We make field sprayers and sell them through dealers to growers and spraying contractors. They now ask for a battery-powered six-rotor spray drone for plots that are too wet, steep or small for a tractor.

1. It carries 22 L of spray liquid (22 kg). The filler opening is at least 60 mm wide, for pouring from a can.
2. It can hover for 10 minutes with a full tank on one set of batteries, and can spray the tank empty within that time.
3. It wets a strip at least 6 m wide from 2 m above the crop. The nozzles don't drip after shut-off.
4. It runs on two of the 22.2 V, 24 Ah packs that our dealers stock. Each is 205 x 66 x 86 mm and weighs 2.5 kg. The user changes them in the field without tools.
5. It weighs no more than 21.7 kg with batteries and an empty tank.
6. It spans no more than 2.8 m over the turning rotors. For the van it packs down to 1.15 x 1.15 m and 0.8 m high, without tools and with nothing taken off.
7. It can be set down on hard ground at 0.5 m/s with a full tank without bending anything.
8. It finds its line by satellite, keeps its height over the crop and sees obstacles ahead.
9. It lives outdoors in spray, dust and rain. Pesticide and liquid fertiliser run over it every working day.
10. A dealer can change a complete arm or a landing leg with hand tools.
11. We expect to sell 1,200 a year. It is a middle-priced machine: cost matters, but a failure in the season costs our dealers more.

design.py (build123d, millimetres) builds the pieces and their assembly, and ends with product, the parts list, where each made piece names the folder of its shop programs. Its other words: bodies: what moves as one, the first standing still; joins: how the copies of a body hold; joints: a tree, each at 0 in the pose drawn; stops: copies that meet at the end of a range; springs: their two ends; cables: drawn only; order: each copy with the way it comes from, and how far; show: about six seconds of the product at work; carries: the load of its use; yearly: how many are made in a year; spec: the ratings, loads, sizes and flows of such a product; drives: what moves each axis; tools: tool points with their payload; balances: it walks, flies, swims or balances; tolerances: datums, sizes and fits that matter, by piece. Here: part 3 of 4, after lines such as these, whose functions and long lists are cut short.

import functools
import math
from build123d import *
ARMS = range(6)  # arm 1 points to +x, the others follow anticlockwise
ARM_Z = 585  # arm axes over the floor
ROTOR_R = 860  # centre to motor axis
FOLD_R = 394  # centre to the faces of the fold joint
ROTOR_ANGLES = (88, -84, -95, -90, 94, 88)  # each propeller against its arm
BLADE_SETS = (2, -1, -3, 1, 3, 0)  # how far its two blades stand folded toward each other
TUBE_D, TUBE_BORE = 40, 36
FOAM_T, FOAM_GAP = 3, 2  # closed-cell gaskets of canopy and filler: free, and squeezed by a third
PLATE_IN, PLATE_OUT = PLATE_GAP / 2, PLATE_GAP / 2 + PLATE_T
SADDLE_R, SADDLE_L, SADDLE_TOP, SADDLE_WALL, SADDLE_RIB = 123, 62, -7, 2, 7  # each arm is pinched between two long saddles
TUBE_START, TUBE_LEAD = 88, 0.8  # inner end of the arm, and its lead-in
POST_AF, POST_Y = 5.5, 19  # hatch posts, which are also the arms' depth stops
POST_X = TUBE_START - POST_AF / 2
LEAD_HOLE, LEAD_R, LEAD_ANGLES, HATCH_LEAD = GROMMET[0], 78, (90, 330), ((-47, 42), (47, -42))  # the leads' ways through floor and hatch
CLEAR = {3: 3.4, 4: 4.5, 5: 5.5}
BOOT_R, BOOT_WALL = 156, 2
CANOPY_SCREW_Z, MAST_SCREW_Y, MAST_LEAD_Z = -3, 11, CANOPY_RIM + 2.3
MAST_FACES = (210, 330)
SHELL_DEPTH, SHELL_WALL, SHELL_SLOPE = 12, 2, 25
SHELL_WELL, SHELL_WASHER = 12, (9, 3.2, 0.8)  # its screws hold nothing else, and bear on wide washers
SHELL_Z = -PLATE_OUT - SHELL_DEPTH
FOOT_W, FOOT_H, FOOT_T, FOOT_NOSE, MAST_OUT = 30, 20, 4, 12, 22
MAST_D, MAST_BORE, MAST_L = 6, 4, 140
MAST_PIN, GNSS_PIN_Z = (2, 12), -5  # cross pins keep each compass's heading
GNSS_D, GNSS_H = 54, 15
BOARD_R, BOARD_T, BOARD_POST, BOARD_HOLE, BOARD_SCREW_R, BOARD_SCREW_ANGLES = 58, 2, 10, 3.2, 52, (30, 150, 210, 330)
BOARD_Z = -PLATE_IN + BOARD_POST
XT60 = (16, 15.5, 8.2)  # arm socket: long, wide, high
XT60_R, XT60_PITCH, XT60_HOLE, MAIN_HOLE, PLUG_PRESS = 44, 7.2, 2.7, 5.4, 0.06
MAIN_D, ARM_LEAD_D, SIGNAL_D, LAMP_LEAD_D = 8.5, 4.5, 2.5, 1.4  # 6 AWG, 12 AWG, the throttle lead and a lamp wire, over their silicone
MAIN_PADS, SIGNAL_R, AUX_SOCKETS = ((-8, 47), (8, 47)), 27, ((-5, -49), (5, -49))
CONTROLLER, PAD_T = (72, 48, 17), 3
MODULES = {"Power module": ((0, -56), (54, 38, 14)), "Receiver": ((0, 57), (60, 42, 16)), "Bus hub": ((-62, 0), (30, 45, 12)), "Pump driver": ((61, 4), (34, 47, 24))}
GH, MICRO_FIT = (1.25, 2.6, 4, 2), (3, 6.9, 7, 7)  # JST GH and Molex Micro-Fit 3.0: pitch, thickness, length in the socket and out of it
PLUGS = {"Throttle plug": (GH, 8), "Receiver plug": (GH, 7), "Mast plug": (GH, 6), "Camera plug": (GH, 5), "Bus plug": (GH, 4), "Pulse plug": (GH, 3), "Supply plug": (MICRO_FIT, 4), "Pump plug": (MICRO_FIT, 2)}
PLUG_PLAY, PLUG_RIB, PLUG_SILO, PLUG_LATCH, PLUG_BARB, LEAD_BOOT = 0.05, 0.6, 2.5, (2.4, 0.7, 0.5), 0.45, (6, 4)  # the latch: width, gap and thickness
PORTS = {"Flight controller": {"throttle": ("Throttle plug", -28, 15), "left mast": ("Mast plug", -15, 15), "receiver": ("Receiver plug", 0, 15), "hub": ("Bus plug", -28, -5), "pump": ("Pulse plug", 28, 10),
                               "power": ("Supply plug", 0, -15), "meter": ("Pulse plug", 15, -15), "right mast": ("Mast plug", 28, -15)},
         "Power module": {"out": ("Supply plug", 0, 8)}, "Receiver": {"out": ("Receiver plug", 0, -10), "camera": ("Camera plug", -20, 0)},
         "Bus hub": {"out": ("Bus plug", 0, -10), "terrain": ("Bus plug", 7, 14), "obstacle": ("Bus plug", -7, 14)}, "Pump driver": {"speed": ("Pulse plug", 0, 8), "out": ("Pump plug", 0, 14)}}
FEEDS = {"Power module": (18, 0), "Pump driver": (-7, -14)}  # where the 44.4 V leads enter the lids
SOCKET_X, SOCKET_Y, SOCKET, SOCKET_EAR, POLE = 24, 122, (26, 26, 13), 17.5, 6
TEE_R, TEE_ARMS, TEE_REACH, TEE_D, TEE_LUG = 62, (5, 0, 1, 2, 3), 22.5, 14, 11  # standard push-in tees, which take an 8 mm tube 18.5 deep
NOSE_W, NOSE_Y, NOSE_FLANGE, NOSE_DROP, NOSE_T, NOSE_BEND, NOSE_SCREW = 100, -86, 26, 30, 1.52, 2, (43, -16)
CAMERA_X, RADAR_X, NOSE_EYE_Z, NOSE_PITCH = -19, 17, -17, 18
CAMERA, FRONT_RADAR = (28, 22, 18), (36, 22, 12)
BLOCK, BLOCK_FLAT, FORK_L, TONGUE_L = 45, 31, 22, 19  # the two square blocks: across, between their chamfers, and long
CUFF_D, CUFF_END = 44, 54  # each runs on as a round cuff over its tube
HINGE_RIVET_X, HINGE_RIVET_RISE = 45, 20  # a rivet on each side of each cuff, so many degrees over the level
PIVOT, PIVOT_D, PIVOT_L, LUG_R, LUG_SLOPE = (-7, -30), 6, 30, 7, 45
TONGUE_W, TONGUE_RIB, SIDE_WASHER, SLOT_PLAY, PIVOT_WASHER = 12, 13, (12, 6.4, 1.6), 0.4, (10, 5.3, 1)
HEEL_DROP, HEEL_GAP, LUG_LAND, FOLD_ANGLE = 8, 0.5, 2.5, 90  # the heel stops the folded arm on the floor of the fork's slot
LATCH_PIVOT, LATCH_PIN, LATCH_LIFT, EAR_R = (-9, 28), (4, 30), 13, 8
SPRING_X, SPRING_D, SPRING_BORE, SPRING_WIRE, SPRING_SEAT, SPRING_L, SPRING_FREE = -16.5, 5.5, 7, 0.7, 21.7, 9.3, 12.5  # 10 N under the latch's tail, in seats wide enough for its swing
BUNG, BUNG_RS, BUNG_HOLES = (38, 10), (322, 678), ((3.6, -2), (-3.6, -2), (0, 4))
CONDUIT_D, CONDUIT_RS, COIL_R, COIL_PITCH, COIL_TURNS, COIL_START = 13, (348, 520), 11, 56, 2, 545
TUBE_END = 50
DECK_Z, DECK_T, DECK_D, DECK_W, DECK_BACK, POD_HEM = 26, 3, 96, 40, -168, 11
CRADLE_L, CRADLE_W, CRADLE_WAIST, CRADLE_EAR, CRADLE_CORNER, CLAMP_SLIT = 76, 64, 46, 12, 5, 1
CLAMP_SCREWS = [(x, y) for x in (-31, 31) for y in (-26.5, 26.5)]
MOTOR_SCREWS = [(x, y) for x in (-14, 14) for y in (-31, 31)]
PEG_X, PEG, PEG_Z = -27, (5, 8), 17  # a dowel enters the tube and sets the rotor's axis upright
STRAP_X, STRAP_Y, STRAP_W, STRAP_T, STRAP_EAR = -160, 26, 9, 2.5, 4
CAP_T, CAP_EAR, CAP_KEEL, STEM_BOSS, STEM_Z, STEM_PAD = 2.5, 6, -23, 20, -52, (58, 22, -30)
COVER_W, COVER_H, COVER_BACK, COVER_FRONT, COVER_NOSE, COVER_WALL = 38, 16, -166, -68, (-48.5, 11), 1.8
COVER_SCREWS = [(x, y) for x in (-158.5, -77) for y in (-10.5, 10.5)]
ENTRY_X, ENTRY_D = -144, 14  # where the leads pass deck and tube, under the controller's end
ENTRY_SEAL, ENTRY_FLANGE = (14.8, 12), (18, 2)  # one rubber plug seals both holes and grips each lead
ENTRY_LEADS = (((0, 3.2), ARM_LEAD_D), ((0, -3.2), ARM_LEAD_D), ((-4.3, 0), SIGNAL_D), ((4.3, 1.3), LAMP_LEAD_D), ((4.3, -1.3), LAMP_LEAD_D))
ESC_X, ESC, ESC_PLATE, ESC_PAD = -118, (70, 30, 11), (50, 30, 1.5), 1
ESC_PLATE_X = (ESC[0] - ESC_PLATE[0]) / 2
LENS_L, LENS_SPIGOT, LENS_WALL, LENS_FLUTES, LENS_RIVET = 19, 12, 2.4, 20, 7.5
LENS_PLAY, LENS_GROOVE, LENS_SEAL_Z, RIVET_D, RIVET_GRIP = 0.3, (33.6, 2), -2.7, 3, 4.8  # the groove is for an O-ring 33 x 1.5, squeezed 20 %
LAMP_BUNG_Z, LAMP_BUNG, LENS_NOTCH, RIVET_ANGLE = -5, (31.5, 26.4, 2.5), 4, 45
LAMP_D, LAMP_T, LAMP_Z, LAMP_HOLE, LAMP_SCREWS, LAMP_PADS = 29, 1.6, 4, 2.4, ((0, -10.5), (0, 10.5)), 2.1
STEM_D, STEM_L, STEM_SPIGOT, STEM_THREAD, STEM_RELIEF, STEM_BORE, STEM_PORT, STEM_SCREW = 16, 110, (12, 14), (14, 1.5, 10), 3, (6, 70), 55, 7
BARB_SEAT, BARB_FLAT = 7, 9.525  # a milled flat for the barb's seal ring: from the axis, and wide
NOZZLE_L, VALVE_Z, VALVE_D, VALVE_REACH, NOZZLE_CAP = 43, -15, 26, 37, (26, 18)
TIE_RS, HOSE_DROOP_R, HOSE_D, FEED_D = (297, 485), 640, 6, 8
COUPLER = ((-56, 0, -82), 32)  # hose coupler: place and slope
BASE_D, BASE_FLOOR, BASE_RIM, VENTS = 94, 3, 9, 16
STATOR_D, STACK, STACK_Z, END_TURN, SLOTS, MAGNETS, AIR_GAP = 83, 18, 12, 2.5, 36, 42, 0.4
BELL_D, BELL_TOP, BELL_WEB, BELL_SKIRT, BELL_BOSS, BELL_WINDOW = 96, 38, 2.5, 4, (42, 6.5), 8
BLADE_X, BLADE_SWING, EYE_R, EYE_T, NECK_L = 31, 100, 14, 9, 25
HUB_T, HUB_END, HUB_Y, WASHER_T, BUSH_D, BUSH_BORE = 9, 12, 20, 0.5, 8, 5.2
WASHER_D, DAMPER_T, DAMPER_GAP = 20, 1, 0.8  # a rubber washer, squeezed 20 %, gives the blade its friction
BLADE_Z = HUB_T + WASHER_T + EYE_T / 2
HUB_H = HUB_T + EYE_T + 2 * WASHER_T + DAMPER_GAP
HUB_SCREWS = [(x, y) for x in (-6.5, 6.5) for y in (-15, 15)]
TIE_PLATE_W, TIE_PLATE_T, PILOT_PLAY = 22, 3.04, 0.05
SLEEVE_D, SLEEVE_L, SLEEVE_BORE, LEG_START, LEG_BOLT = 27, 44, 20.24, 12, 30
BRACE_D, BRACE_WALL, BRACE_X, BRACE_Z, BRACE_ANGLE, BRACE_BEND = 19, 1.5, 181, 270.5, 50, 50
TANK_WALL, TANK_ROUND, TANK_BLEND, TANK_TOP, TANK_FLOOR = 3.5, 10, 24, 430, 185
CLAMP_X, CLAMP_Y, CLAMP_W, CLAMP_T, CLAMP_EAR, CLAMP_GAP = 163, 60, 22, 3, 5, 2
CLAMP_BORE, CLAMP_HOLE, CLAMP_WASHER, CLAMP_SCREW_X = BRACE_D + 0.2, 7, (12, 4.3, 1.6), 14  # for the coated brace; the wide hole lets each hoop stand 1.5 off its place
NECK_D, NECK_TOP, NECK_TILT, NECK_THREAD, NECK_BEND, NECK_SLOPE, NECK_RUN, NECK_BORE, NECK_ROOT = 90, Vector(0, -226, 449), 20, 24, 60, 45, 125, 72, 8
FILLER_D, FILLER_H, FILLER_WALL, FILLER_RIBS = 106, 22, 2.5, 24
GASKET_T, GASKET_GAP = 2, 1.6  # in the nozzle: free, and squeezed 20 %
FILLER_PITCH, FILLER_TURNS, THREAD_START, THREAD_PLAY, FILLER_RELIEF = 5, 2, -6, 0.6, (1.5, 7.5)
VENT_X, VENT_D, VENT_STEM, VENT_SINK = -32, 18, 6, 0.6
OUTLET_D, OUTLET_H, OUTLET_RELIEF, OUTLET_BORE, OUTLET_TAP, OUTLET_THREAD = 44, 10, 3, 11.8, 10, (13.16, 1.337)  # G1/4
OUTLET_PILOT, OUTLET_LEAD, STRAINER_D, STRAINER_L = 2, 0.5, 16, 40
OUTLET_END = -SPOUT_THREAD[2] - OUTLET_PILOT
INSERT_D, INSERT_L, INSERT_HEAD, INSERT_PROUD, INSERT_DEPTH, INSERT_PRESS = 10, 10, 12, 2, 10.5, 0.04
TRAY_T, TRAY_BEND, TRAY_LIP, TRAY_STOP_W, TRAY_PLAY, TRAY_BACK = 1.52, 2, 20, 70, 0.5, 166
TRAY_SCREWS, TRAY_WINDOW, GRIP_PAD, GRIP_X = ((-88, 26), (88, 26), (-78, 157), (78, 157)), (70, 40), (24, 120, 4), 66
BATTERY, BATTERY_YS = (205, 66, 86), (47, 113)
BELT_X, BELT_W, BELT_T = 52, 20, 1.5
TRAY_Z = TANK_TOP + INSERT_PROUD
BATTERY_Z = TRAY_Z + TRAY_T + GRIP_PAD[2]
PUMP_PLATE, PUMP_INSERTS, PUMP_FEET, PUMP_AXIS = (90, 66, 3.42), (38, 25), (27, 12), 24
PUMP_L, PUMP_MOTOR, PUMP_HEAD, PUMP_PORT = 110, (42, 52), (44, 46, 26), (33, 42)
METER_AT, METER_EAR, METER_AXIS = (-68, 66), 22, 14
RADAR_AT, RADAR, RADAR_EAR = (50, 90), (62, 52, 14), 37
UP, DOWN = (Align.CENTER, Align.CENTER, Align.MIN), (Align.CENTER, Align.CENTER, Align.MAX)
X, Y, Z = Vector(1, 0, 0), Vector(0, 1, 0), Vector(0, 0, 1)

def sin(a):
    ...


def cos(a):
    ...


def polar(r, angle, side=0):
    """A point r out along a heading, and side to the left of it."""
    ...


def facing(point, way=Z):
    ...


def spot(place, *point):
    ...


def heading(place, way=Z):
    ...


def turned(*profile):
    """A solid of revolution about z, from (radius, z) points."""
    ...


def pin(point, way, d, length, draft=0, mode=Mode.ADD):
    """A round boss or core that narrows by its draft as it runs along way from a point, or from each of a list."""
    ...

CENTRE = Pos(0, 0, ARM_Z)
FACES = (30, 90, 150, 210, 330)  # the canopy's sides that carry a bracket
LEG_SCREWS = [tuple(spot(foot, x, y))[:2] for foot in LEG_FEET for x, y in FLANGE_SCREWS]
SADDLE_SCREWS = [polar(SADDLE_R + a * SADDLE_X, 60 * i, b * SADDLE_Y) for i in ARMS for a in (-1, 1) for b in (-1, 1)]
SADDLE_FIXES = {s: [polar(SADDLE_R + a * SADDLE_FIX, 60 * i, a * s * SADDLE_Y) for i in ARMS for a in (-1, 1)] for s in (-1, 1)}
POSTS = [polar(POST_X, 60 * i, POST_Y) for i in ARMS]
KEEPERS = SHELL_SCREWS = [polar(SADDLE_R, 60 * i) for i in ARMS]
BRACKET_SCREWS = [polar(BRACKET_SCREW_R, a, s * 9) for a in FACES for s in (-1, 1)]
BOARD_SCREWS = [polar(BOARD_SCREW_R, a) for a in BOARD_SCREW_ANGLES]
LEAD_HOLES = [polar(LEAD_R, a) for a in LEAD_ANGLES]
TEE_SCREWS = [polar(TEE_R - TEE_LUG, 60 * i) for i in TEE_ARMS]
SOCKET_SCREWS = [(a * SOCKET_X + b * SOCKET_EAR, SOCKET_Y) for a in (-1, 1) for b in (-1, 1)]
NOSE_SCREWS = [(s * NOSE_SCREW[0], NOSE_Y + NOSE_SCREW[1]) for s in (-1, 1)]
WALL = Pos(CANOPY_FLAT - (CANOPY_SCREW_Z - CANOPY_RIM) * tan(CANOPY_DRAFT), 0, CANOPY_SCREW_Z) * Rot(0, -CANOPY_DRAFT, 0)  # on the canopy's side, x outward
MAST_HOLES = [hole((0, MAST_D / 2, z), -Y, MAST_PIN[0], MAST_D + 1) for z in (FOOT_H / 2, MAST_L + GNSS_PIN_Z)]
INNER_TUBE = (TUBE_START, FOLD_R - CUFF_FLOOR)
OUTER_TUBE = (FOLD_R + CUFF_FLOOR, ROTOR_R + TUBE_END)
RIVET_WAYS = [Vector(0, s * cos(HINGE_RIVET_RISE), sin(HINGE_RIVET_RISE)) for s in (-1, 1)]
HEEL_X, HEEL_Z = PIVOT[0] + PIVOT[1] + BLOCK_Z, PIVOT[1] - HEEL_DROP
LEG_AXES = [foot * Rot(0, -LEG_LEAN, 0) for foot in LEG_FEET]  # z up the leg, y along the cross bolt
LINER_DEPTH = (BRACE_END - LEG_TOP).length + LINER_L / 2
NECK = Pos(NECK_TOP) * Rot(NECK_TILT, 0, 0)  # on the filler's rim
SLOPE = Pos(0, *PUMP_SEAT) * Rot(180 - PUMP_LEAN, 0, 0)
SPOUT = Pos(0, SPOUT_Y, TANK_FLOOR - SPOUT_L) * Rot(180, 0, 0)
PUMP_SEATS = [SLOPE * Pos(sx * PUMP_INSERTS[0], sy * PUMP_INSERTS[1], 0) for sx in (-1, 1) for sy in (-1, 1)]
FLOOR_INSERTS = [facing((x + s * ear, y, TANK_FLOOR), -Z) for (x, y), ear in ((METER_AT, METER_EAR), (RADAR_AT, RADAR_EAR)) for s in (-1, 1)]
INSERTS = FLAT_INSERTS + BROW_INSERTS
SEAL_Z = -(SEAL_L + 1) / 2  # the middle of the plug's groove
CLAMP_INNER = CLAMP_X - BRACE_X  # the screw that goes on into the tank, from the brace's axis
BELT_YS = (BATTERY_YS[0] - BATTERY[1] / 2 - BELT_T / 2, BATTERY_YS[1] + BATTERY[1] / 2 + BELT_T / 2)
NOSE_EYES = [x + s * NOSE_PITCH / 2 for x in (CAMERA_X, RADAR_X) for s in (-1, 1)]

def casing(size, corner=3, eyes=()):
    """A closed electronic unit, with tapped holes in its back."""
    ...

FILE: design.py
def lead_plug(name, play=0):
    """Upright in a face at z = 0; with play, the pocket of its socket. Its contacts are left out"""
    family, ways = PLUGS[name]
    (pitch, thick, deep, grip), (latch, gap, leaf) = family, PLUG_LATCH
    wide, root, back, tip = pitch * (ways + 1) if family == GH else pitch * ways / 2 + 0.85, thick / 2 - 0.8, thick / 2 + gap + leaf + play, thick / 2 + gap + leaf + PLUG_BARB + play
    with BuildPart() as plug:
        with BuildSketch():
            if family == GH:  # keyed by a rib at each end
                Rectangle(wide + 2 * play, thick + 2 * play)
                with Locations(*((s * (wide - PLUG_RIB) / 2, -thick / 2) for s in (-1, 1))):
                    Rectangle(PLUG_RIB + 2 * play, 2 * (PLUG_RIB + play))
            else:  # each contact in a sleeve of its own
                with GridLocations(pitch, pitch, ways // 2, 2):
                    Rectangle(PLUG_SILO + 2 * play, PLUG_SILO + 2 * play)
        extrude(amount=-deep)
        Box(wide, thick, grip, align=UP)
        with BuildSketch(Plane.YZ):  # the latch springs from the plug's tip
            hollow = [(root, grip)] if play else [(back - leaf, grip), (back - leaf, 0.8 - deep), (root, 0.8 - deep)]
            Polygon((root, -deep), (back, -deep), (tip if play else back, -2.4), (tip, play - 1), (back, play - 1), (back, grip), *hollow, align=None)
        extrude(amount=latch / 2 + play, both=True)
    return plug.part


def port(unit, name):
    """A socket of a unit on the hatch: in its lid, but the pump's in its front, for room under the canopy."""
    (plug, x, y), size = PORTS[unit][name], UNITS[unit][1]
    return Pos(x, -size[1] / 2, y) * RIGHT if plug == "Pump plug" else Pos(x, y, size[2])


def module(name):
    """A unit on the hatch, with its sockets and the boot of its supply lead."""
    size = UNITS[name][1]
    with BuildPart() as unit:
        add(casing(size))
        add([port(name, key) * lead_plug(plug, PLUG_PLAY) for key, (plug, *_) in PORTS[name].items()], mode=Mode.SUBTRACT)
        if name in FEEDS:
            pin((*FEEDS[name], size[2]), Z, *LEAD_BOOT, 8)
    return unit.part


def eared(size, ear, thick, d):
    """A unit with a screw ear at each end."""
    with BuildPart() as unit:
        add(casing(size))
        with BuildSketch():
            SlotCenterToCenter(2 * ear, 2.4 * d)
            with Locations((-ear, 0), (ear, 0)):
                Circle(d / 2, mode=Mode.SUBTRACT)
        extrude(amount=thick)
    return unit.part


def camera():
    with BuildPart() as unit:
        add(casing(CAMERA, eyes=(-NOSE_PITCH / 2, NOSE_PITCH / 2)))
        pin((0, 0, CAMERA[2]), Z, 14, 5, 8)
    return unit.part


def satellite_receiver():
    r = GNSS_D / 2
    with BuildPart() as puck:
        with BuildSketch(Plane.XZ) as section:
            Polygon((0, 0), (MAST_D / 2 + 0.03, 0), (MAST_D / 2 + 0.03, -10), (5.5, -10), (7, -1), (r - 4, -1), (r, 4), (r - 2, GNSS_H - 3), (r - 8, GNSS_H - 1), (r - 9, GNSS_H - 2), (r - 10, GNSS_H - 1), (0, GNSS_H - 1), align=None)
            fillet([v for v in section.vertices() if v.X > r - 5], 3)
        revolve(axis=Axis.Z)
        pin((0, -r / 3, GNSS_PIN_Z), Y, MAST_PIN[0], 2 * r / 3, mode=Mode.SUBTRACT)
    return puck.part


def keyed_plug(size, deep, grip, press):
    """A plug as it sits in a socket of that size whose mouth looks along +x; without its press, the socket's pocket."""
    long, wide, high = size
    with BuildPart() as plug:
        with BuildSketch(Plane.YZ.offset(long / 2 - deep)):
            with Locations((0, high / 2)):
                nose = Rectangle(wide - 3 + press, high - 3 + press)
            chamfer(nose.vertices().group_by(Axis.X)[-1], 1.5)
        extrude(amount=deep)
        with Locations((long / 2 + grip / 2, 0, high / 2)):
            Box(grip, wide - 0.5, high - 0.6)
    return plug.part


def arm_plug(press=PLUG_PRESS):
    return keyed_plug(XT60, 7, 14, press)


def arm_socket():
    with BuildPart() as socket:
        Box(*XT60, align=UP)
        add(arm_plug(0), mode=Mode.SUBTRACT)
    return socket.part


def battery_plug(press=PLUG_PRESS):
    with BuildPart() as plug:
        add(Rot(0, 0, 90) * keyed_plug((SOCKET[1], SOCKET[0], SOCKET[2]), 10, 20, press))
    return plug.part


def battery_socket():
    with BuildPart() as socket:
        add(eared(SOCKET, SOCKET_EAR, 5, 3.2))
        add(battery_plug(0), mode=Mode.SUBTRACT)
    return socket.part


def hose_tee(onward):
    """The feed comes in from +y, and goes on in a hose of that diameter."""
    z = TEE_D / 2 + 0.5
    with BuildPart() as tee:
        pin((0, -TEE_REACH, z), Y, TEE_D, 2 * TEE_REACH)
        pin((0, 0, z), X, TEE_D - 0.5, TEE_REACH)
        with BuildSketch():
            with Locations((-TEE_LUG / 2, 0)):
                SlotCenterToCenter(TEE_LUG, 7)
        extrude(amount=5)
        pin((-TEE_LUG, 0, 0), Z, 3.2, 5, mode=Mode.SUBTRACT)
        pin((0, 0, z), Y, FEED_D + 0.1, TEE_REACH, mode=Mode.SUBTRACT)
        pin((0, 0, z), -Y, onward + 0.1, TEE_REACH, mode=Mode.SUBTRACT)
        pin((0, 0, z), X, HOSE_D + 0.1, TEE_REACH, mode=Mode.SUBTRACT)
    return tee.part


def hose_coupler():
    r = HOSE_D / 2
    return turned((r, -15), (5.5, -15), (5.5, -13), (4.5, -13), (4.5, -12), (6, -12), (6, -3), (5, -2), (5, 2), (6, 3), (6, 12), (4.5, 12), (4.5, 13), (5.5, 13), (5.5, 15), (r, 15))


def hose_barb():
    with BuildPart() as barb:
        add(turned((1.25, -4), (2.5, -4), (2.5, 0), (2.5, 3), (2, 3), (2, 8), (2.5, 8), (1.9, 12), (1.25, 12)))
        with BuildSketch():
            RegularPolygon(3.5, 6, major_radius=False)
            Circle(1.25, mode=Mode.SUBTRACT)
        extrude(amount=3)
    return barb.part


def nozzle_body():
    m, deep = STEM_THREAD[0], STEM_THREAD[2] + GASKET_GAP
    with BuildPart() as body:
        add(turned((m / 2, 0), (10, 0), (10, -13), (8.5, -15), (8.5, -NOZZLE_L), (5, -NOZZLE_L), (5, 14 - NOZZLE_L), (2.5, 14 - NOZZLE_L), (2.5, -deep), (m / 2, -deep)))
        pin((-7, 0, VALVE_Z), -X, 15, VALVE_REACH - 19)
        pin((7, 0, VALVE_Z + 3), X, 6, 8, 5)
        pin((0, 0, VALVE_Z), -X, 4, VALVE_REACH, mode=Mode.SUBTRACT)
        pin((0, 0, 0), -Z, m, deep, mode=Mode.SUBTRACT)
    return body.part


def drip_valve():
    """The screw cap over the anti-drip diaphragm, about its own axis."""
    r = VALVE_D / 2
    return turned((0, 0), (7.5, 0), (7.5, -10), (r - 2, -10), (r, -7), (r, 3), (r - 2, 5), (5, 5), (4.5, 12), (0, 12))


def nozzle_screen():
    return turned((4, 12), (4, -1), (7.5, -1), (7.5, 0), (4.8, 0), (4.8, 12))


def nozzle_tip():
    """Round in its cap, so that its fan is turned across the line of flight before the cap is locked."""
    with BuildPart() as tip:
        add(turned((2.5, -1), (7.5, -1), (7.5, -3.5), (4.5, -3.5), (4.5, -11), (0.4, -11), (0.4, -9), (2.5, -7)))
        with Locations((0, 0, -11)):  # the groove that spreads the fan
            Box(1.6, 12, 1.6, rotation=(0, 45, 0), mode=Mode.SUBTRACT)
    return tip.part


def nozzle_cap():
    d, high = NOZZLE_CAP
    with BuildPart() as cap:
        add(turned((8.5, 8), (d / 2 - 0.5, 8), (d / 2, 1), (d / 2 - 2, -3), (7, 8 - high), (4.5, 8 - high), (4.5, -3.5), (7.5, -3.5), (7.5, 0), (8.5, 0)))
        with Locations((0, d / 2, 1), (0, -d / 2, 1)):  # wings for the quarter turn
            Box(3, 7, 13)
    return cap.part


def pump_body():
    """Motor can, crankcase and feet; y along the shaft, z from the plate."""
    (d, can), back = PUMP_MOTOR, -PUMP_L / 2
    case = PUMP_L - can - PUMP_HEAD[2]
    with BuildPart() as body:
        pin((0, back, PUMP_AXIS), Y, d, can)
        with BuildSketch(Plane.XZ.offset(-back - can)):
            with Locations((0, PUMP_AXIS)):
                RectangleRounded(PUMP_HEAD[0], 2 * PUMP_AXIS - 2, 8)
        extrude(amount=-case)
        with BuildSketch():
            RectangleRounded(2 * PUMP_FEET[0] + 9, 2 * PUMP_FEET[1] + 9, 4)
            with GridLocations(2 * PUMP_FEET[0], 2 * PUMP_FEET[1], 2, 2):
                Circle(CLEAR[3] / 2, mode=Mode.SUBTRACT)
        extrude(amount=4)
        add(facing((0, back, PUMP_AXIS), Y) * turned((0, 2), (3.05, 2), (3.05, 7), (11.4, 7), (11.4, can - 5), (3.05, can - 5), (3.05, can + 3), (17, can + 3), (17, can + case), (0, can + case)), mode=Mode.SUBTRACT)
    return body.part

def pump_rotor():
    can = PUMP_MOTOR[1]
    with BuildPart() as rotor:
        add(turned((0, 3), (3, 3), (3, 7.5), (11, 7.5), (11, can - 5.5), (3, can - 5.5), (3, can + 20), (0, can + 20)))
        pin((1.5, 0, can + 8), Z, 22, 8)  # eccentric with its ball bearing
    return rotor.part


def pump_head():
    wide, high, long = PUMP_HEAD
    front, (port, reach) = PUMP_L / 2, PUMP_PORT
    with BuildPart() as head:
        with BuildSketch(Plane.XZ.offset(long - front)):
            with Locations((0, PUMP_AXIS + 2)):
                RectangleRounded(wide, high + 2, 7)
        extrude(amount=-long + 3, taper=4)
        with BuildSketch(Plane.XZ.offset(3 - front)):  # valve chambers
            with Locations((-7, PUMP_AXIS + 2), (7, PUMP_AXIS + 2)):
                SlotOverall(26, 9, rotation=90)
        extrude(amount=-3)
        pin([(x, front - 3, PUMP_AXIS + 2 + z) for x, z in ((-15, -16), (15, -16), (-15, 16), (15, 16), (0, 19))], Y, 5, 2, 20)  # head screws
        pin((12 - reach, port + 5, PUMP_AXIS), X, 13, 2 * reach - 24)
        pin((-reach, port + 5, PUMP_AXIS), X, 6, 2 * reach, mode=Mode.SUBTRACT)
    return head.part


def pump_collar():
    return turned((6.5, -6), (8.5, -6), (9, -5), (9, 7), (7, 8), (7, 12), (FEED_D / 2, 12), (FEED_D / 2, 0), (6.5, 0))


def flow_meter():
    with BuildPart() as meter:
        add(eared((32, 36, 24), METER_EAR, 3, CLEAR[5]))
        pin((0, -32, METER_AXIS), Y, 13, 64)
        pin((0, -32, METER_AXIS), Y, FEED_D + 0.1, 64, mode=Mode.SUBTRACT)
    return meter.part


def outlet_elbow():
    with BuildPart() as elbow:
        with BuildSketch():
            RegularPolygon(8, 6, major_radius=False)
        extrude(amount=5.5)
        pin((0, 0, 0), -Z, OUTLET_THREAD[0], 7)
        pin((0, 0, 0), Z, 15, 23)
        pin((0, 0, 15.5), X, 14, 23.5)
        pin((0, 0, -7), Z, 5.6, 24, mode=Mode.SUBTRACT)
        pin((0, 0, 15.5), X, FEED_D + 0.1, 24, mode=Mode.SUBTRACT)
    return elbow.part


def strainer():
    """A mesh thimble that stands up from the plug into the tank."""
    r, m = STRAINER_D / 2, OUTLET_THREAD[0] / 2
    with BuildPart() as thimble:
        with BuildSketch():
            RegularPolygon(r + 0.5, 6, major_radius=False)
            Circle(r - 1, mode=Mode.SUBTRACT)
        extrude(amount=-4)
        add(turned((4.5, 7), (m, 7), (m, 0), (r, 0), (r, -STRAINER_L), (0, -STRAINER_L), (0, 1 - STRAINER_L), (r - 1, 1 - STRAINER_L), (r - 1, -4), (4.5, -2)))
        with Locations((0, 0, -STRAINER_L / 2 - 2)):
            Box(4, 30, STRAINER_L - 12, mode=Mode.SUBTRACT)
            Box(30, 4, STRAINER_L - 12, mode=Mode.SUBTRACT)
    return thimble.part


# ================================================================ where every copy stands
ARM = [Rot(0, 0, 60 * i) * CENTRE for i in ARMS]
FOLD = [at * Pos(FOLD_R, 0, 0) for at in ARM]
POD = [at * Pos(ROTOR_R, 0, 0) for at in ARM]
DECK = [at * Pos(0, 0, DECK_Z) for at in POD]
ROTOR = [at * Pos(0, 0, BELL_TOP) * Rot(0, 0, angle) for at, angle in zip(DECK, ROTOR_ANGLES)]
OVER, OUTWARD, INWARD, LEFT, RIGHT = Rot(180, 0, 0), Rot(0, 90, 0), Rot(0, -90, 0), Rot(-90, 0, 0), Rot(90, 0, 0)
LENS = [at * Pos(TUBE_END, 0, 0) * OUTWARD for at in POD]
STEM = [at * Pos(0, 0, STEM_Z) for at in POD]
NOZZLE = [at * Pos(0, 0, -STEM_L) for at in STEM]
MAST_FEET = [CENTRE * Rot(0, 0, a) * WALL for a in MAST_FACES]
FLOOR = CENTRE * Pos(0, 0, SHELL_Z)
NOSE = FLOOR * Pos(0, NOSE_Y, 0)
PUMP = SLOPE * Pos(0, 0, INSERT_PROUD + PUMP_PLATE[2])
FILLER = NECK * Pos(0, 0, FOAM_GAP)
CLAMPS = [Rot(0, 0, turn) * Pos(BRACE_X, s * CLAMP_Y, BRACE_Z) for turn in (180, 0) for s in (-1, 1)]
METER, TERRAIN = (Pos(*at, TANK_FLOOR - INSERT_PROUD) * Rot(0, 180, 0) for at in (METER_AT, RADAR_AT))
PIVOTS = [Rot(0, 0, turn) * Pos(BLADE_X, 0, 0) for turn in (0, 180)]
BLADES = [[at * pivot * Pos(0, 0, BLADE_Z) * Rot(0, 0, s * fold) for pivot, s in zip(PIVOTS, (1, -1))] for at, fold in zip(ROTOR, BLADE_SETS)]
ARM_SOCKET = Pos(XT60_R + XT60[0] / 2, 0, BOARD_Z + BOARD_T)
BATTERY_SOCKETS = [FLOOR * Pos(s * SOCKET_X, SOCKET_Y, 0) * Rot(0, 180, 0) for s in (-1, 1)]
TEES = [ARM[i] * Pos(TEE_R, 0, SHELL_Z) * OVER for i in TEE_ARMS]
UNITS = {"Flight controller": ((0, 0, PLATE_OUT + PAD_T), CONTROLLER), **{name: ((*at, PLATE_OUT), size) for name, (at, size) in MODULES.items()}}


def on(frames, *offsets):
    return [frame * offset for frame in frames for offset in offsets]


def up(points, z):
    return [Pos(x, y, z) for x, y in points]


def down(points, z):
    return [Pos(x, y, z) * OVER for x, y in points]


def sides(x, y, z=0):
    return Pos(x, y, z) * LEFT, Pos(x, -y, z) * RIGHT


def pivot_stack(*ys):
    """Places on each fold's pivot, looking toward its nut."""
    return on(FOLD, *(Pos(PIVOT[0], y, PIVOT[1]) * RIGHT for y in ys))


PLUGGED = {plug: [(unit, name) for unit, ports in PORTS.items() for name in ports if ports[name][0] == plug] for plug in PLUGS}
LATCHES = on(FOLD, Pos(LATCH_PIVOT[0], 0, LATCH_PIVOT[1]))
HINGE_RIVETS = on(FOLD, *(facing(s * HINGE_RIVET_X * X + way * CUFF_D / 2, way) for s in (-1, 1) for way in RIVET_WAYS))
PLACES = {
    "Tank": [Pos()],
    "Tank insert": INSERTS,
    "Filler cap": [FILLER],
    "Filler gasket": [FILLER * Pos(0, 0, -FOAM_T)],
    "Cap vent": [FILLER * Pos(VENT_X, 0, FILLER_WALL - VENT_SINK)],
    "Outlet boss": [SPOUT],
    "Outlet plug": [SPOUT],
    "Outlet seal": [SPOUT * Pos(0, 0, SEAL_Z)],
    "Strainer": [SPOUT * Pos(0, 0, OUTLET_END)],
    "Outlet elbow": [SPOUT * Pos(0, 0, OUTLET_H) * Rot(0, 0, -90)],
    "Pump plate": [SLOPE * Pos(0, 0, INSERT_PROUD)],
    "Pump plate screw": on(PUMP_SEATS, Pos(0, 0, INSERT_PROUD + PUMP_PLATE[2])),
    "Pump body": [PUMP],
    "Pump rotor": [PUMP * Pos(0, -PUMP_L / 2, PUMP_AXIS) * LEFT],
    "Pump head": [PUMP],
    "Pump collar": [PUMP * Pos(s * (PUMP_PORT[1] - 12), PUMP_PORT[0] + 5, PUMP_AXIS) * Rot(0, 90 * s, 0) for s in (-1, 1)],
    "Pump screw": [PUMP * Pos(sx * PUMP_FEET[0], sy * PUMP_FEET[1], 4) for sx in (-1, 1) for sy in (-1, 1)],
    "Flow meter": [METER],
    "Terrain radar": [TERRAIN],
    "Sensor screw": on(FLOOR_INSERTS, Pos(0, 0, INSERT_PROUD + 3)),
    "Battery tray": [Pos(0, 0, TRAY_Z)],
    "Tray screw": up(TRAY_SCREWS, TRAY_Z + TRAY_T),
    "Battery pad": [Pos(s * GRIP_X, sum(BATTERY_YS) / 2, TRAY_Z + TRAY_T) for s in (-1, 1)],
    "Battery": [Pos(0, y, BATTERY_Z) for y in BATTERY_YS],
    "Battery strap": [Pos(s * BELT_X, sum(BELT_YS) / 2, TRAY_Z) for s in (-1, 1)],
    "Landing hoop": [Pos(), Rot(0, 0, 180)],
    "Hoop brace": [Pos(), Rot(0, 0, 180)],
    "Leg liner": on(LEG_AXES, Pos(0, 0, -LINER_DEPTH)),
    "Tank clamp": CLAMPS,
    "Clamp cap": CLAMPS,
    "Clamp cap screw": on(CLAMPS, *down([(CLAMP_SCREW_X, 0)], -CLAMP_GAP / 2 - CLAMP_EAR)),
    "Tank clamp washer": on(CLAMPS, *down([(CLAMP_INNER, 0)], -CLAMP_GAP / 2 - CLAMP_EAR)),
    "Tank clamp screw": on(CLAMPS, *down([(CLAMP_INNER, 0)], -CLAMP_GAP / 2 - CLAMP_EAR - CLAMP_WASHER[2])),
    "Leg socket": LEG_AXES,
    "Leg bolt": on(LEG_AXES, sides(0, SLEEVE_D / 2, -LEG_BOLT)[0]),
    "Leg nut": on(LEG_AXES, sides(0, SLEEVE_D / 2, -LEG_BOLT)[1]),
    "Leg screw": on([CENTRE], *up(LEG_SCREWS, -PLATE_IN)),
    "Lower plate": [CENTRE * Pos(0, 0, -PLATE_OUT)],
    "Upper plate": [CENTRE * Pos(0, 0, PLATE_IN)],
    "Hatch plate": [CENTRE * Pos(0, 0, PLATE_IN)],
    "Saddle nut": on([CENTRE], *down(SADDLE_SCREWS, -PLATE_OUT)),
    "Root saddle": on(ARM, Pos(SADDLE_R, 0, 0), Pos(SADDLE_R, 0, 0) * OVER),
    "Saddle foot screw": on([CENTRE], *down(SADDLE_FIXES[1], -PLATE_OUT), *up(SADDLE_FIXES[-1], PLATE_OUT)),
    "Saddle screw": on([CENTRE], *up(SADDLE_SCREWS, PLATE_OUT)),
    "Keeper screw": on([CENTRE], *up(KEEPERS, PLATE_OUT)),
    "Hatch post": on(ARM, Pos(POST_X, POST_Y, -PLATE_IN)),
    "Post screw": on([CENTRE], *down(POSTS, -PLATE_OUT)),
    "Hatch screw": on([CENTRE], *up(POSTS, PLATE_OUT)),
    "Lower shell": [CENTRE],
    "Shell washer": on([CENTRE], *down(SHELL_SCREWS, -PLATE_OUT - SHELL_WALL)),
    "Shell screw": on([CENTRE], *down(SHELL_SCREWS, -PLATE_OUT - SHELL_WALL - SHELL_WASHER[2])),
    "Grommet": on([FLOOR], *down(LEAD_HOLES, 0)),
    "Plate grommet": on([CENTRE], *up(LEAD_HOLES, -PLATE_IN), *up(HATCH_LEAD, PLATE_OUT)),
    "Board post": on([CENTRE], *up(BOARD_SCREWS, -PLATE_IN)),
    "Board post screw": on([CENTRE], *down(BOARD_SCREWS, -PLATE_OUT)),
    "Board screw": on([CENTRE], *up(BOARD_SCREWS, BOARD_Z + BOARD_T)),
    "Distribution board": [CENTRE * Pos(0, 0, BOARD_Z)],
    "Arm socket": on(ARM, ARM_SOCKET),
    "Arm plug": on(ARM, ARM_SOCKET),
    "Hose tee": TEES[:-1],
    "End tee": TEES[-1:],
    "Battery socket": BATTERY_SOCKETS,
    "Battery plug": BATTERY_SOCKETS,
    "Floor screw": on([FLOOR], *down(TEE_SCREWS + SOCKET_SCREWS, -5)),
    "Nose bracket": [NOSE],
    "Nose screw": on([FLOOR], *down(NOSE_SCREWS, -NOSE_T)),
    "Camera": [NOSE * Pos(CAMERA_X, -NOSE_T, NOSE_EYE_Z) * RIGHT],
    "Obstacle radar": [NOSE * Pos(RADAR_X, -NOSE_T, NOSE_EYE_Z) * RIGHT],
    "Camera screw": [NOSE * Pos(x, 0, NOSE_EYE_Z) * LEFT for x in NOSE_EYES],
    "Controller pad": [CENTRE * Pos(0, 0, PLATE_OUT)],
    **{name: [CENTRE * Pos(at)] for name, (at, size) in UNITS.items()},
    **{plug: [CENTRE * Pos(UNITS[unit][0]) * port(unit, name) for unit, name in sockets] for plug, sockets in PLUGGED.items()},
    "Canopy bracket": [CENTRE * Rot(0, 0, a) for a in FACES],
    "Bracket screw": on([CENTRE], *up(BRACKET_SCREWS, PLATE_OUT)),
    "Canopy gasket": on(ARM, Rot(0, 0, 30) * Pos(0, 0, -PLATE_IN)),
    "Canopy": [CENTRE],
    "Canopy screw": [CENTRE * Rot(0, 0, a) * WALL * OUTWARD for a in FACES if a not in MAST_FACES],
    "Mast foot": MAST_FEET,
    "Mast foot screw": on(MAST_FEET, *(Pos(FOOT_T, s * MAST_SCREW_Y, 0) * OUTWARD for s in (-1, 1))),
    "Mast": on(MAST_FEET, Pos(MAST_OUT, 0, -FOOT_H / 2)),
    "Mast pin": on(MAST_FEET, *(Pos(MAST_OUT, 0, h["at"][2] - FOOT_H / 2) * LEFT for h in MAST_HOLES)),
    "Satellite receiver": on(MAST_FEET, Pos(MAST_OUT, 0, MAST_L - FOOT_H / 2)),
    "Inner tube": on(ARM, Pos(INNER_TUBE[0], 0, 0)),
    "Tube bung": on(ARM, *(Pos(r, 0, 0) * OUTWARD for r in BUNG_RS)),
    "Root boot": on(ARM, Pos(BOOT_R, 0, 0) * OUTWARD),
    "Hinge fork": FOLD,
    "Hinge rivet": HINGE_RIVETS,
    "Rivet mandrel": HINGE_RIVETS,
    "Pivot screw": on(FOLD, sides(PIVOT[0], BLOCK_FLAT / 2, PIVOT[1])[0]),
    "Side washer": pivot_stack(TONGUE_W / 2 + SIDE_WASHER[2], -TONGUE_W / 2),
    "Pivot washer": pivot_stack(-BLOCK_FLAT / 2),
    "Pivot nut": pivot_stack(-BLOCK_FLAT / 2 - PIVOT_WASHER[2]),
    "Fold latch": LATCHES,
    "Latch pin": on(LATCHES, Pos(0, -LATCH_PIN[1] / 2, 0) * LEFT),
    "Latch spring": on(FOLD, Pos(SPRING_X, 0, SPRING_SEAT)),
    "Inner hose tie": on(ARM, Pos(TIE_RS[0], 0, 0)),
    "Hinge tongue": FOLD,
    "Outer tube": on(ARM, Pos(OUTER_TUBE[0], 0, 0)),
    "Outer hose tie": on(ARM, Pos(TIE_RS[1], 0, 0)),
    "Pod housing": POD,
    "Pod dowel": on(POD, Pos(PEG_X, 0, PEG_Z)),
    "Pod cap": POD,
    "Pod clamp screw": on(POD, *down(CLAMP_SCREWS, -CLAMP_SLIT - CAP_EAR)),
    "Pod strap": on(POD, Pos(STRAP_X, 0, 0)),
    "Strap screw": on(POD, *down([(STRAP_X, -STRAP_Y), (STRAP_X, STRAP_Y)], -CLAMP_SLIT - STRAP_EAR)),
    "Thermal pad": on(DECK, Pos(ESC_X + ESC_PLATE_X, 0, 0)),
    "Speed controller": on(DECK, Pos(ESC_X, 0, ESC_PAD)),
    "Controller cover": DECK,
    "Cover screw": on(DECK, *up(COVER_SCREWS, COVER_H)),
    "Lead seal": on(DECK, Pos(ENTRY_X, 0, 0)),
    "Lamp lens": LENS,
    "Lens seal": on(LENS, Pos(0, 0, LENS_SEAL_Z)),
    "Lens rivet": on(LENS, Rot(0, 0, RIVET_ANGLE) * Pos(TUBE_D / 2, 0, -LENS_RIVET) * OUTWARD),
    "Lamp bung": on(LENS, Pos(0, 0, LAMP_BUNG_Z)),
    "Lamp board": on(LENS, Pos(0, 0, LAMP_Z - LAMP_T)),
    "Lamp screw": on(LENS, *down(LAMP_SCREWS, LAMP_Z - LAMP_T)),
    "Nozzle stem": STEM,
    "Stem screw": on(STEM, sides(0, STEM_BOSS / 2, STEM_SCREW)[0]),
    "Hose barb": on(STEM, Pos(-BARB_SEAT, 0, -STEM_PORT) * INWARD),
    "Hose coupler": on(POD, Pos(*COUPLER[0]) * Rot(0, 90 + COUPLER[1], 0)),
    "Nozzle body": NOZZLE,
    "Nozzle gasket": on(NOZZLE, Pos(0, 0, -STEM_THREAD[2] - GASKET_GAP)),
    "Drip valve": on(NOZZLE, Pos(12 - VALVE_REACH, 0, VALVE_Z) * INWARD),
    "Nozzle screen": on(NOZZLE, Pos(0, 0, -NOZZLE_L)),
    "Nozzle tip": [at * Pos(0, 0, -NOZZLE_L) * Rot(0, 0, 90 - 60 * i) for i, at in zip(ARMS, NOZZLE)],  # every fan lies across the line of flight
    "Nozzle cap": on(NOZZLE, Pos(0, 0, -NOZZLE_L)),
    "Motor base": DECK,
    "Motor screw": on(DECK, *down(MOTOR_SCREWS, -DECK_T)),
    "Motor stator": DECK,
    "Magnet ring": DECK,
    "Rotor bell": ROTOR,
    "Propeller hub": ROTOR,
    "Hub screw": on(ROTOR, *up(HUB_SCREWS, HUB_H)),
    "Blade bush": on(ROTOR, *(pivot * Pos(0, 0, HUB_T) for pivot in PIVOTS)),
    "Blade washer": on(ROTOR, *(pivot * Pos(0, 0, z) for z in (HUB_T, BLADE_Z + EYE_T / 2) for pivot in PIVOTS)),
    "Blade damper": on(ROTOR, *(pivot * Pos(0, 0, HUB_H - DAMPER_GAP) for pivot in PIVOTS)),
    "Tie plate": on(ROTOR, Pos(0, 0, HUB_H)),
    "Blade screw": on(ROTOR, *(pivot * Pos(0, 0, HUB_H + TIE_PLATE_T) for pivot in PIVOTS)),
    "Blade CCW": [at for pair in BLADES[0::2] for at in pair],
    "Blade CW": [at for pair in BLADES[1::2] for at in pair],
}


def fitted(name, piece):
    return [place * piece for place in PLACES[name]]


def every(*pieces):
    return [f"{piece}-{k + 1}" for piece in pieces for k in range(len(PLACES[piece]))]


def own(i, *pieces):
    """The copies of these pieces that belong to arm i."""
    return [copy for piece in pieces for copy in every(piece)[i * len(PLACES[piece]) // 6:(i + 1) * len(PLACES[piece]) // 6]]


def one(i, piece):
    return own(i, piece)[0]


def blades_of(i):
    return every("Blade CW" if i % 2 else "Blade CCW")[i // 2 * 2:i // 2 * 2 + 2]


def listed(vector):
    return [round(v, 4) + 0.0 for v in vector]


# ================================================================ order of assembly
def put(copies, way=Z, travel=30):
    """Steps that bring copies in from a direction of their own coordinates; those that come the same way share a step."""
    steps = {}
    for copy in copies:
        piece, _, number = copy.rpartition("-")
        steps.setdefault(tuple(listed(heading(PLACES[piece][int(number) - 1], way))), []).append(copy)
    return [{"put": names, "from": list(direction), "travel": travel} for direction, names in steps.items()]


def unit(copies, way, travel, **how):
    return [{"put": copies, "from": listed(way), "travel": travel, **how}]


def group(name, first, steps, way, travel, **how):
    """Builds a sub-assembly on its first piece, then brings it in."""
    return [{"group": name, "steps": [{"put": [first]}, *steps]}, *unit(["@" + name], way, travel, **how)]


def one_by_one(copies, travel=10):
    return [step for copy in copies for step in put([copy], Z, travel)]


def arm_steps(i):
    """An arm is built on the bench and then pushed into its saddles. The controller's own leads are threaded through seal, bungs and conduit, and their plugs soldered on last."""
    n, out, mine = i + 1, heading(ARM[i], X), lambda *pieces: own(i, *pieces)
    inner_bung, outer_bung = mine("Tube bung")
    rivets = [step for pair in zip(mine("Hinge rivet"), mine("Rivet mandrel")) for step in put(pair, Z, 12)]
    pod = group(f"pod {n}", one(i, "Pod housing"), [*put(mine("Pod dowel"), Z, 12), *unit(mine("Motor base", "Motor stator", "Magnet ring", "Rotor bell"), Z, 20), *put(mine("Motor screw")),
                                                    *put(mine("Lead seal"), Z, 20), *put(mine("Thermal pad")), *put(mine("Speed controller"))], Z, 40)
    lamp = group(f"lamp {n}", one(i, "Lamp lens"), [*put(mine("Lamp board"), -Z), *put(mine("Lamp screw")), *put(mine("Lamp bung"), -Z), *put(mine("Lens seal"), -Z)], out, 25)
    nozzle = group(f"nozzle {n}", one(i, "Nozzle stem"), [*put(mine("Hose barb")), *unit(mine("Nozzle body", "Nozzle gasket", "Drip valve", "Nozzle screen", "Nozzle tip", "Nozzle cap"), -Z, 20)], -Z, 25)
    outer = group(f"outer tube {n}", one(i, "Outer tube"), [*put([outer_bung], Z, 240), *put(mine("Hinge tongue"), -X, 55), *rivets[2:]], out, 40)
    return group(f"arm {n}", one(i, "Inner tube"), [
        *put([inner_bung], Z, 70), *put(mine("Root boot"), Z, 240), *put(mine("Hinge fork"), X, 55), *rivets[:2], *outer, *put(mine("Side washer"), -Y, 20),
        *put(mine("Pivot screw"), Z, 45), *one_by_one(mine("Pivot washer", "Pivot nut"), 15), *put(mine("Latch spring")), *put(mine("Fold latch")), *put(mine("Latch pin"), Z, 35),
        *pod, *put(mine("Pod cap"), -Z), *put(mine("Pod clamp screw")), *put(mine("Pod strap"), -Z), *put(mine("Strap screw")), *lamp, *put(mine("Lens rivet"), Z, 12), *put(mine("Controller cover")), *put(mine("Cover screw")),
        *nozzle, *put(mine("Stem screw")), {"put": mine("Inner hose tie", "Outer hose tie"), "in_place": "tied"}], out, 90)


def saddle_steps(k):
    """Screws the lower (0) or upper (1) saddles to their plate."""
    return [*put(every("Root saddle")[k::2]), *put(every("Saddle foot screw")[12 * k:12 * k + 12])]


def mast_steps(k):
    foot_pin, top_pin = every("Mast pin")[2 * k - 2:2 * k]
    return group(f"mast {k}", f"Mast foot-{k}", [*put([f"Mast-{k}"]), *put([foot_pin], Z, 15), *put([f"Satellite receiver-{k}"]), *put([top_pin], Z, 15)], heading(MAST_FEET[k - 1], X), 30)


def hoop_steps(k, way):
    mine = lambda piece: every(piece)[2 * k - 2:2 * k]
    return [{"group": f"hoop {k}", "steps": [{"put": [f"Landing hoop-{k}"]}, *put([f"Hoop brace-{k}"], X, 40), *put(mine("Leg liner"), Z, round(LINER_DEPTH)), *put(mine("Tank clamp")), *put(mine("Clamp cap"), -Z), *put(mine("Clamp cap screw"))]},
            {"put": [f"@hoop {k}"], "path": [[0, 0, -1], listed(way * 120)]}]


def propeller_steps(i):
    washers = own(i, "Blade washer")
    return [*group(f"propeller {i + 1}", one(i, "Propeller hub"), [*put(washers[:2]), *put(own(i, "Blade bush")), *put(blades_of(i)), *put(washers[2:]), *put(own(i, "Blade damper")),
                                                                  *put(own(i, "Tie plate")), *put(own(i, "Blade screw"))], Z, 30),
            *put(own(i, "Hub screw"))]


ORDER = [
    {"put": ["Tank-1"]}, *put(every("Tank insert"), Z, 15), *put(every("Outlet boss"), Z, 10),
    *group("outlet", "Outlet plug-1", [*put(every("Outlet seal", "Strainer"), -Z), *put(every("Outlet elbow"))], -Z, 60),
    *put(every("Pump plate")), *put(every("Pump plate screw")), *unit(every("Pump body", "Pump rotor", "Pump head", "Pump collar"), heading(SLOPE), 30), *put(every("Pump screw")),
    *put(every("Flow meter", "Terrain radar")), *put(every("Sensor screw")), *put(every("Battery tray")), *put(every("Tray screw")), *put(every("Battery pad")),
    *group("filler", "Filler cap-1", [*put(every("Filler gasket"), -Z), *put(every("Cap vent"))], heading(NECK), FILLER_H, lead=FILLER_PITCH, at=listed(NECK_TOP)),
    *(step for k, way in ((1, -X), (2, X)) for step in hoop_steps(k, way)),
    *put(every("Tank clamp washer"), Z, 10), *put(every("Tank clamp screw")), *put(every("Leg socket"), Z, 40), *put(every("Leg bolt"), Z, 40), *put(every("Leg nut"), Z, 10),
    *group("floor", "Lower plate-1", [
        *put(every("Saddle nut")), *saddle_steps(0), *put(every("Canopy gasket")), *put(every("Plate grommet")[:2], Z, 10), *put(every("Board post")), *put(every("Board post screw")),
        *group("board", "Distribution board-1", put(every("Arm socket")), Z, 30), *put(every("Board screw")),
        *put(every("Hatch post")), *put(every("Post screw")), *group("shell", "Lower shell-1", put(every("Grommet"), Z, 10), -Z, 20), *put(every("Shell washer")), *put(every("Shell screw")),
        *put(every("Hose tee", "End tee", "Battery socket")), *put(every("Floor screw")),
        *group("nose", "Nose bracket-1", [*put(every("Camera", "Obstacle radar")), *put(every("Camera screw"))], -Z, 20), *put(every("Nose screw"))], Z, 80),
    *put(every("Leg screw")),
    *group("roof", "Upper plate-1", [*saddle_steps(1), *put(every("Canopy bracket"), -Z), *put(every("Bracket screw"))], Z, 60),
    *put(every("Saddle screw"), Z, 65),  # drawn tight once the arms are in
    *(step for i in ARMS for step in arm_steps(i)), *put(every("Keeper screw")), *put(every("Arm plug"), X, 10),
    *put(every("Hatch plate")), *put(every("Hatch screw")), *put(every("Plate grommet")[2:], Z, 10),
    *put(every("Controller pad", *MODULES)), *put(every("Flight controller")), *put(every(*PLUGS), Z, 10), *put(every("Canopy"), Z, 100), *put(every("Canopy screw")),
    *mast_steps(1), *mast_steps(2), *put(every("Mast foot screw")),
    *put(every("Hose coupler"), Y), *(step for i in ARMS for step in propeller_steps(i)),
    *({"put": [copy], "path": [[0, 0, 1], [0, 260, 0]]} for copy in every("Battery")), {"put": every("Battery strap"), "in_place": "threaded"}, *put(every("Battery plug"), Y, 20),
]


# ================================================================ what moves, and what holds
OUTER_ARM = ("Hinge tongue", "Outer tube", "Outer hose tie", "Pod housing", "Pod dowel", "Pod cap", "Pod clamp screw", "Pod strap", "Strap screw", "Thermal pad", "Speed controller", "Controller cover",
             "Cover screw", "Lead seal", "Lamp lens", "Lamp bung", "Lens seal", "Lens rivet", "Lamp board", "Lamp screw", "Nozzle stem", "Stem screw", "Hose barb", "Hose coupler", "Nozzle body", "Nozzle gasket", "Drip valve", "Nozzle screen",
             "Nozzle tip", "Nozzle cap", "Motor base", "Motor screw", "Motor stator")
ROTOR_PIECES = ("Magnet ring", "Rotor bell", "Propeller hub", "Hub screw", "Blade bush", "Blade washer", "Blade damper", "Tie plate", "Blade screw")
BODIES = {"frame": [], "filler cap": every("Filler cap", "Filler gasket", "Cap vent"), "pump rotor": every("Pump rotor")}
JOINTS = [{"name": "pump", "type": "hinge", "on": "frame", "moves": "pump rotor", "at": listed(spot(PUMP, 0, 0, PUMP_AXIS)), "axis": listed(heading(PUMP, Y))},
          {"name": "filler", "type": "screw", "on": "frame", "moves": "filler cap", "at": listed(NECK_TOP), "axis": listed(heading(NECK)), "pitch": FILLER_PITCH, "range": [0, 1440], "comes_out": True}]
DRIVES = [{"joint": "pump", "by": ["Pump body-1", "Pump rotor-1"], "rated": 0.15, "peak": 0.3, "speed": 18000}]
JOINS = [*([copy, "Tank-1", "press"] for copy in every("Tank insert")), ["Outlet boss-1", "Tank-1", "weld"],
         *([copy, f"Hoop brace-{k // 2 + 1}", "clamp"] for piece in ("Tank clamp", "Clamp cap") for k, copy in enumerate(every(piece))),
         ["Filler gasket-1", "Filler cap-1", "press"], ["Cap vent-1", "Filler cap-1", "snap"],
         *([f"Hoop brace-{k}", f"Landing hoop-{k}", "weld"] for k in (1, 2)),  # TIG, aged afterwards
         *([copy, f"Landing hoop-{k // 2 + 1}", "glue"] for k, copy in enumerate(every("Leg liner"))),
         *([copy, "Lower plate-1", "press"] for copy in every("Saddle nut")),  # broaching nuts for laminate
         *([copy, "Lower shell-1", "snap"] for copy in every("Grommet")), *([copy, sheet, "snap"] for copy, sheet in zip(every("Plate grommet"), 2 * ["Lower plate-1"] + 2 * ["Hatch plate-1"])),
         *([copy, "Hatch plate-1", "glue"] for copy in every("Controller pad", *MODULES)), ["Flight controller-1", "Controller pad-1", "glue"],  # adhesive foam tape, which peels off for a change
         *([f"{a}-{k}", f"{b}-{k}", how] for k in (1, 2) for a, b, how in (("Satellite receiver", "Mast", "glue"), ("Mast", "Mast foot", "glue"), ("Battery plug", "Battery socket", "press"))),
         *([copy, unit + "-1", "snap"] for plug, sockets in PLUGGED.items() for copy, (unit, _) in zip(every(plug), sockets)),
         *([copy, host, "press"] for copy, host in zip(every("Mast pin"), (f"{piece}-{k}" for k in (1, 2) for piece in ("Mast foot", "Satellite receiver")))),
         *([copy, "Lower plate-1", "glue"] for copy in every("Canopy gasket")), *([copy, "Battery tray-1", "glue"] for copy in every("Battery pad")),  # self-adhesive
         *([strap, copy, "tie"] for strap in every("Battery strap") for copy in every("Battery"))]  # hook and loop
STOPS, SPRINGS = [], []
for i in ARMS:
    n = i + 1
    BODIES |= {f"outer arm {n}": own(i, *OUTER_ARM) + own(i, "Tube bung")[1:] + own(i, "Hinge rivet")[2:] + own(i, "Rivet mandrel")[2:], f"latch {n}": own(i, "Fold latch"), f"rotor {n}": own(i, *ROTOR_PIECES)}
    JOINTS += [
        {"name": f"latch {n}", "type": "hinge", "on": "frame", "moves": f"latch {n}", "at": listed(LATCHES[i].position), "axis": listed(heading(ARM[i], -Y)), "range": [0, LATCH_LIFT]},
        {"name": f"fold {n}", "type": "hinge", "on": "frame", "moves": f"outer arm {n}", "at": listed(spot(FOLD[i], PIVOT[0], 0, PIVOT[1])), "axis": listed(heading(ARM[i], Y)), "range": [0, FOLD_ANGLE],
         "after": {f"latch {n}": LATCH_LIFT}, "holds_by": own(i, "Fold latch", "Hinge tongue")},
        {"name": f"rotor {n}", "type": "hinge", "on": f"outer arm {n}", "moves": f"rotor {n}", "at": listed(DECK[i].position), "axis": [0, 0, 1]}]
    DRIVES.append({"joint": f"rotor {n}", "by": own(i, "Motor stator", "Magnet ring"), "rated": 3, "peak": 6, "speed": 25000})
    STOPS += [{"joint": f"{joint} {n}", "at": at, "between": own(i, piece, "Hinge fork")} for joint, piece, ends in (("fold", "Hinge tongue", (0, FOLD_ANGLE)), ("latch", "Fold latch", (0, LATCH_LIFT))) for at in ends]
    SPRINGS.append({"copy": one(i, "Latch spring"), "from": ["frame", listed(spot(FOLD[i], SPRING_X, 0, SPRING_SEAT))], "to": [f"latch {n}", listed(spot(FOLD[i], SPRING_X, 0, SPRING_SEAT + SPRING_L))]})
    for letter, copy, place, washer, side in zip("ab", blades_of(i), BLADES[i], own(i, "Blade washer")[2:], (1, -1)):
        ends = [s * BLADE_SWING - side * BLADE_SETS[i] for s in (-1, 1)]
        BODIES[f"blade {n}{letter}"] = [copy]
        JOINTS.append({"name": f"blade {n}{letter}", "type": "hinge", "on": f"rotor {n}", "moves": f"blade {n}{letter}", "at": listed(place.position), "axis": [0, 0, 1], "range": ends, "holds_by": [washer, copy]})
        STOPS += [{"joint": f"blade {n}{letter}", "at": end, "between": [copy, one(i, "Propeller hub")]} for end in ends]
    for many, single, how in (("Root boot", "Inner tube", "press"), ("Hinge fork", "Inner tube", "glue"), ("Hinge tongue", "Outer tube", "glue"), ("Latch pin", "Hinge fork", "press"), ("Pod dowel", "Pod housing", "press"),
                              ("Pod housing", "Outer tube", "clamp"), ("Pod cap", "Outer tube", "clamp"), ("Thermal pad", "Pod housing", "glue"), ("Speed controller", "Thermal pad", "glue"),
                              ("Inner hose tie", "Inner tube", "tie"), ("Outer hose tie", "Outer tube", "tie"), ("Arm plug", "Arm socket", "press"),
                              ("Lead seal", "Pod housing", "press"), ("Lamp bung", "Lamp lens", "press"), ("Lens rivet", "Lamp lens", "snap")):
        JOINS += [[copy, one(i, single), how] for copy in own(i, many)]
    JOINS += [[one(i, "Arm socket"), "Distribution board-1", "solder"], *([bung, tube, "press"] for bung, tube in zip(own(i, "Tube bung"), own(i, "Inner tube", "Outer tube")))]


# ================================================================ leads and hoses
def run(d, finish, *stations):
    """A cable through (body, frame, point, direction) stations."""
    return {"d": d, "finish": finish, "through": [[body, listed(spot(frame, *point)), listed(heading(frame, way).normalized())] for body, frame, point, way in stations]}


def fixed(frame, *stations):
    return [("frame", frame, point, way) for point, way in stations]

def arm_cables(i):
    arm, plug_z, plug_r = f"outer arm {i + 1}", BOARD_Z + BOARD_T + XT60[2] / 2, XT60_R + XT60[0] + 14
    pod = lambda *stations: [(arm, POD[i], point, way) for point, way in stations]
    entries, seal_zs, lead_z = [(ENTRY_X + x, y) for (x, y), _ in ENTRY_LEADS], (DECK_Z - ENTRY_SEAL[1], DECK_Z + ESC_PAD + ESC_PLATE[2]), DECK_Z + BASE_FLOOR + 2.4

    def across_fold(y, z):
        inner, outer = ([((r, y, z), X) for r in span] for span in ((CONDUIT_RS[0], FOLD_R - 20), (FOLD_R + 20, CONDUIT_RS[1])))
        return [*fixed(ARM[i], *inner), *((arm, ARM[i], *station) for station in outer)]

    def through_arm(y, z, entry):
        """Through a bung, the conduit, a coil of slack and the other bung, and up through the seal into the speed controller."""
        start = math.degrees(math.atan2(z, y))
        coil = [((COIL_START + COIL_PITCH * a / 360, *polar(COIL_R, start + a)), (COIL_PITCH / math.tau, *polar(COIL_R, start + a + 90))) for a in range(0, 360 * COIL_TURNS + 1, 90)]
        inner, outer = ([((r + x, y, z), X) for x in (0, BUNG[1])] for r in BUNG_RS)
        return [*fixed(ARM[i], *inner), *across_fold(0.64 * y, 0.64 * z), *((arm, ARM[i], *station) for station in coil + outer),
                *pod(*(((*entry, high), Z) for high in seal_zs))]

    cables = [run(ARM_LEAD_D, colour, *fixed(ARM[i], ((plug_r, y, plug_z), X), ((BOOT_R, y, z), X)), *through_arm(y, z, entry)) for (y, z), entry, colour in zip(BUNG_HOLES, entries, ("red rubber", "black rubber"))]
    cables.append(run(SIGNAL_D, "white plastic", *fixed(ARM[i], ((SIGNAL_R, 0, BOARD_Z + BOARD_T + 6), (0.3, 0, 1)), ((TUBE_START, *BUNG_HOLES[2]), X)), *through_arm(*BUNG_HOLES[2], entries[2])))
    cables.append(run(CONDUIT_D, "black plastic", *across_fold(0, 0)))
    cables += [run(ARM_LEAD_D, colour, *pod(((ESC_X + ESC[0] / 2, y, lead_z), X), ((COVER_NOSE[0] - 8, y, lead_z), X), ((-BASE_D / 2 + 3, y, lead_z), X), ((-STATOR_D / 2 + 9, y, DECK_Z + STACK_Z - END_TURN), (1, 0, 0.8))))
               for y, colour in ((-4.6, "blue rubber"), (0, "yellow rubber"), (4.6, "orange rubber"))]
    cables += [run(LAMP_LEAD_D, colour, *pod(*(((*entry, high), -Z) for high in seal_zs[::-1]), ((ENTRY_X + 25, entry[1], 0), X), *(((TUBE_END + x, 0, s * LAMP_PADS), X) for x in (LAMP_BUNG_Z, LAMP_Z - LAMP_T))))
               for s, entry, colour in zip((1, -1), entries[3:], ("red plastic", "black plastic"))]
    under, slope = -(TUBE_D + HOSE_D) / 2, (cos(COUPLER[1]), 0, -sin(COUPLER[1]))
    start = fixed(ARM[i], ((TEE_R + TEE_REACH - 5, 0, TEE_Z), X)) if i in TEE_ARMS else fixed(ARM[i - 1], ((TEE_R, TEE_REACH - 5, TEE_Z), Y))  # the end tee feeds two arms
    cables.append(run(HOSE_D, "#d8d4cc plastic", *start, *fixed(ARM[i], ((130, 0, TEE_Z), X), ((TIE_RS[0], 0, under), X), ((FOLD_R + HEEL_X - 2, 0, HEEL_Z - 4), (1, 0, -0.1))), (arm, ARM[i], (TIE_RS[1], 0, under), X), (arm, ARM[i], (HOSE_DROOP_R, 0, under - 3), (1, 0, -0.06)),
                      *pod((Vector(COUPLER[0]) - Vector(slope) * 17, slope), (Vector(COUPLER[0]) + Vector(slope) * 17, slope), ((-BARB_SEAT - 8, 0, STEM_Z - STEM_PORT), X))))
    return cables


def battery_cables():
    """Both plugs have minus toward -x. The link joins the front pack's plus to the rear pack's minus, and the outer poles feed the board."""
    hole_y, back, z = LEAD_HOLES[0][1], SOCKET_Y - SOCKET[1] / 2, SHELL_Z - SOCKET[2] / 2
    colours, link = {-1: "black rubber", 1: "red rubber"}, SOCKET_X - POLE
    cables = [run(MAIN_D, colours[1], *fixed(CENTRE, ((-link, back, z), -Y), ((0, back - link, z), X), ((link, back, z), Y)))]
    for s, pad, pack in zip((-1, 1), MAIN_PADS, BATTERY_YS):
        side = s * (MAIN_D / 2 + 0.2)
        cables.append(run(MAIN_D, colours[s], *fixed(CENTRE, ((s * (SOCKET_X + POLE), back, z), -Y), ((s * SOCKET_X, hole_y + 8, z - 6), (-s, -0.8, -0.1)), ((side, hole_y, SHELL_Z), Z), ((side, hole_y, -PLATE_IN), Z),
                                                     ((pad[0], (hole_y + pad[1]) / 2, 10), -Y), ((*pad, BOARD_Z + BOARD_T), -Z))))
        for k, colour in colours.items():
            pole, high = s * SOCKET_X + k * POLE, BATTERY_Z + 30 + 5 * s * k
            cables.append(run(MAIN_D, colour, *fixed(Pos(), ((s * BATTERY[0] / 2, pack, high), s * X), ((s * 127, pack + 30, high), Y), ((s * 108, 184, high + 25), (-s, 1, 0.4)),
                                                     ((pole + s * 30, 188 - POLE * s * k, ARM_Z + z - 6), (-s, -0.1, 0.3)), ((pole, SOCKET_Y + SOCKET[1] / 2 + 20, ARM_Z + z), -Y))))
    return cables
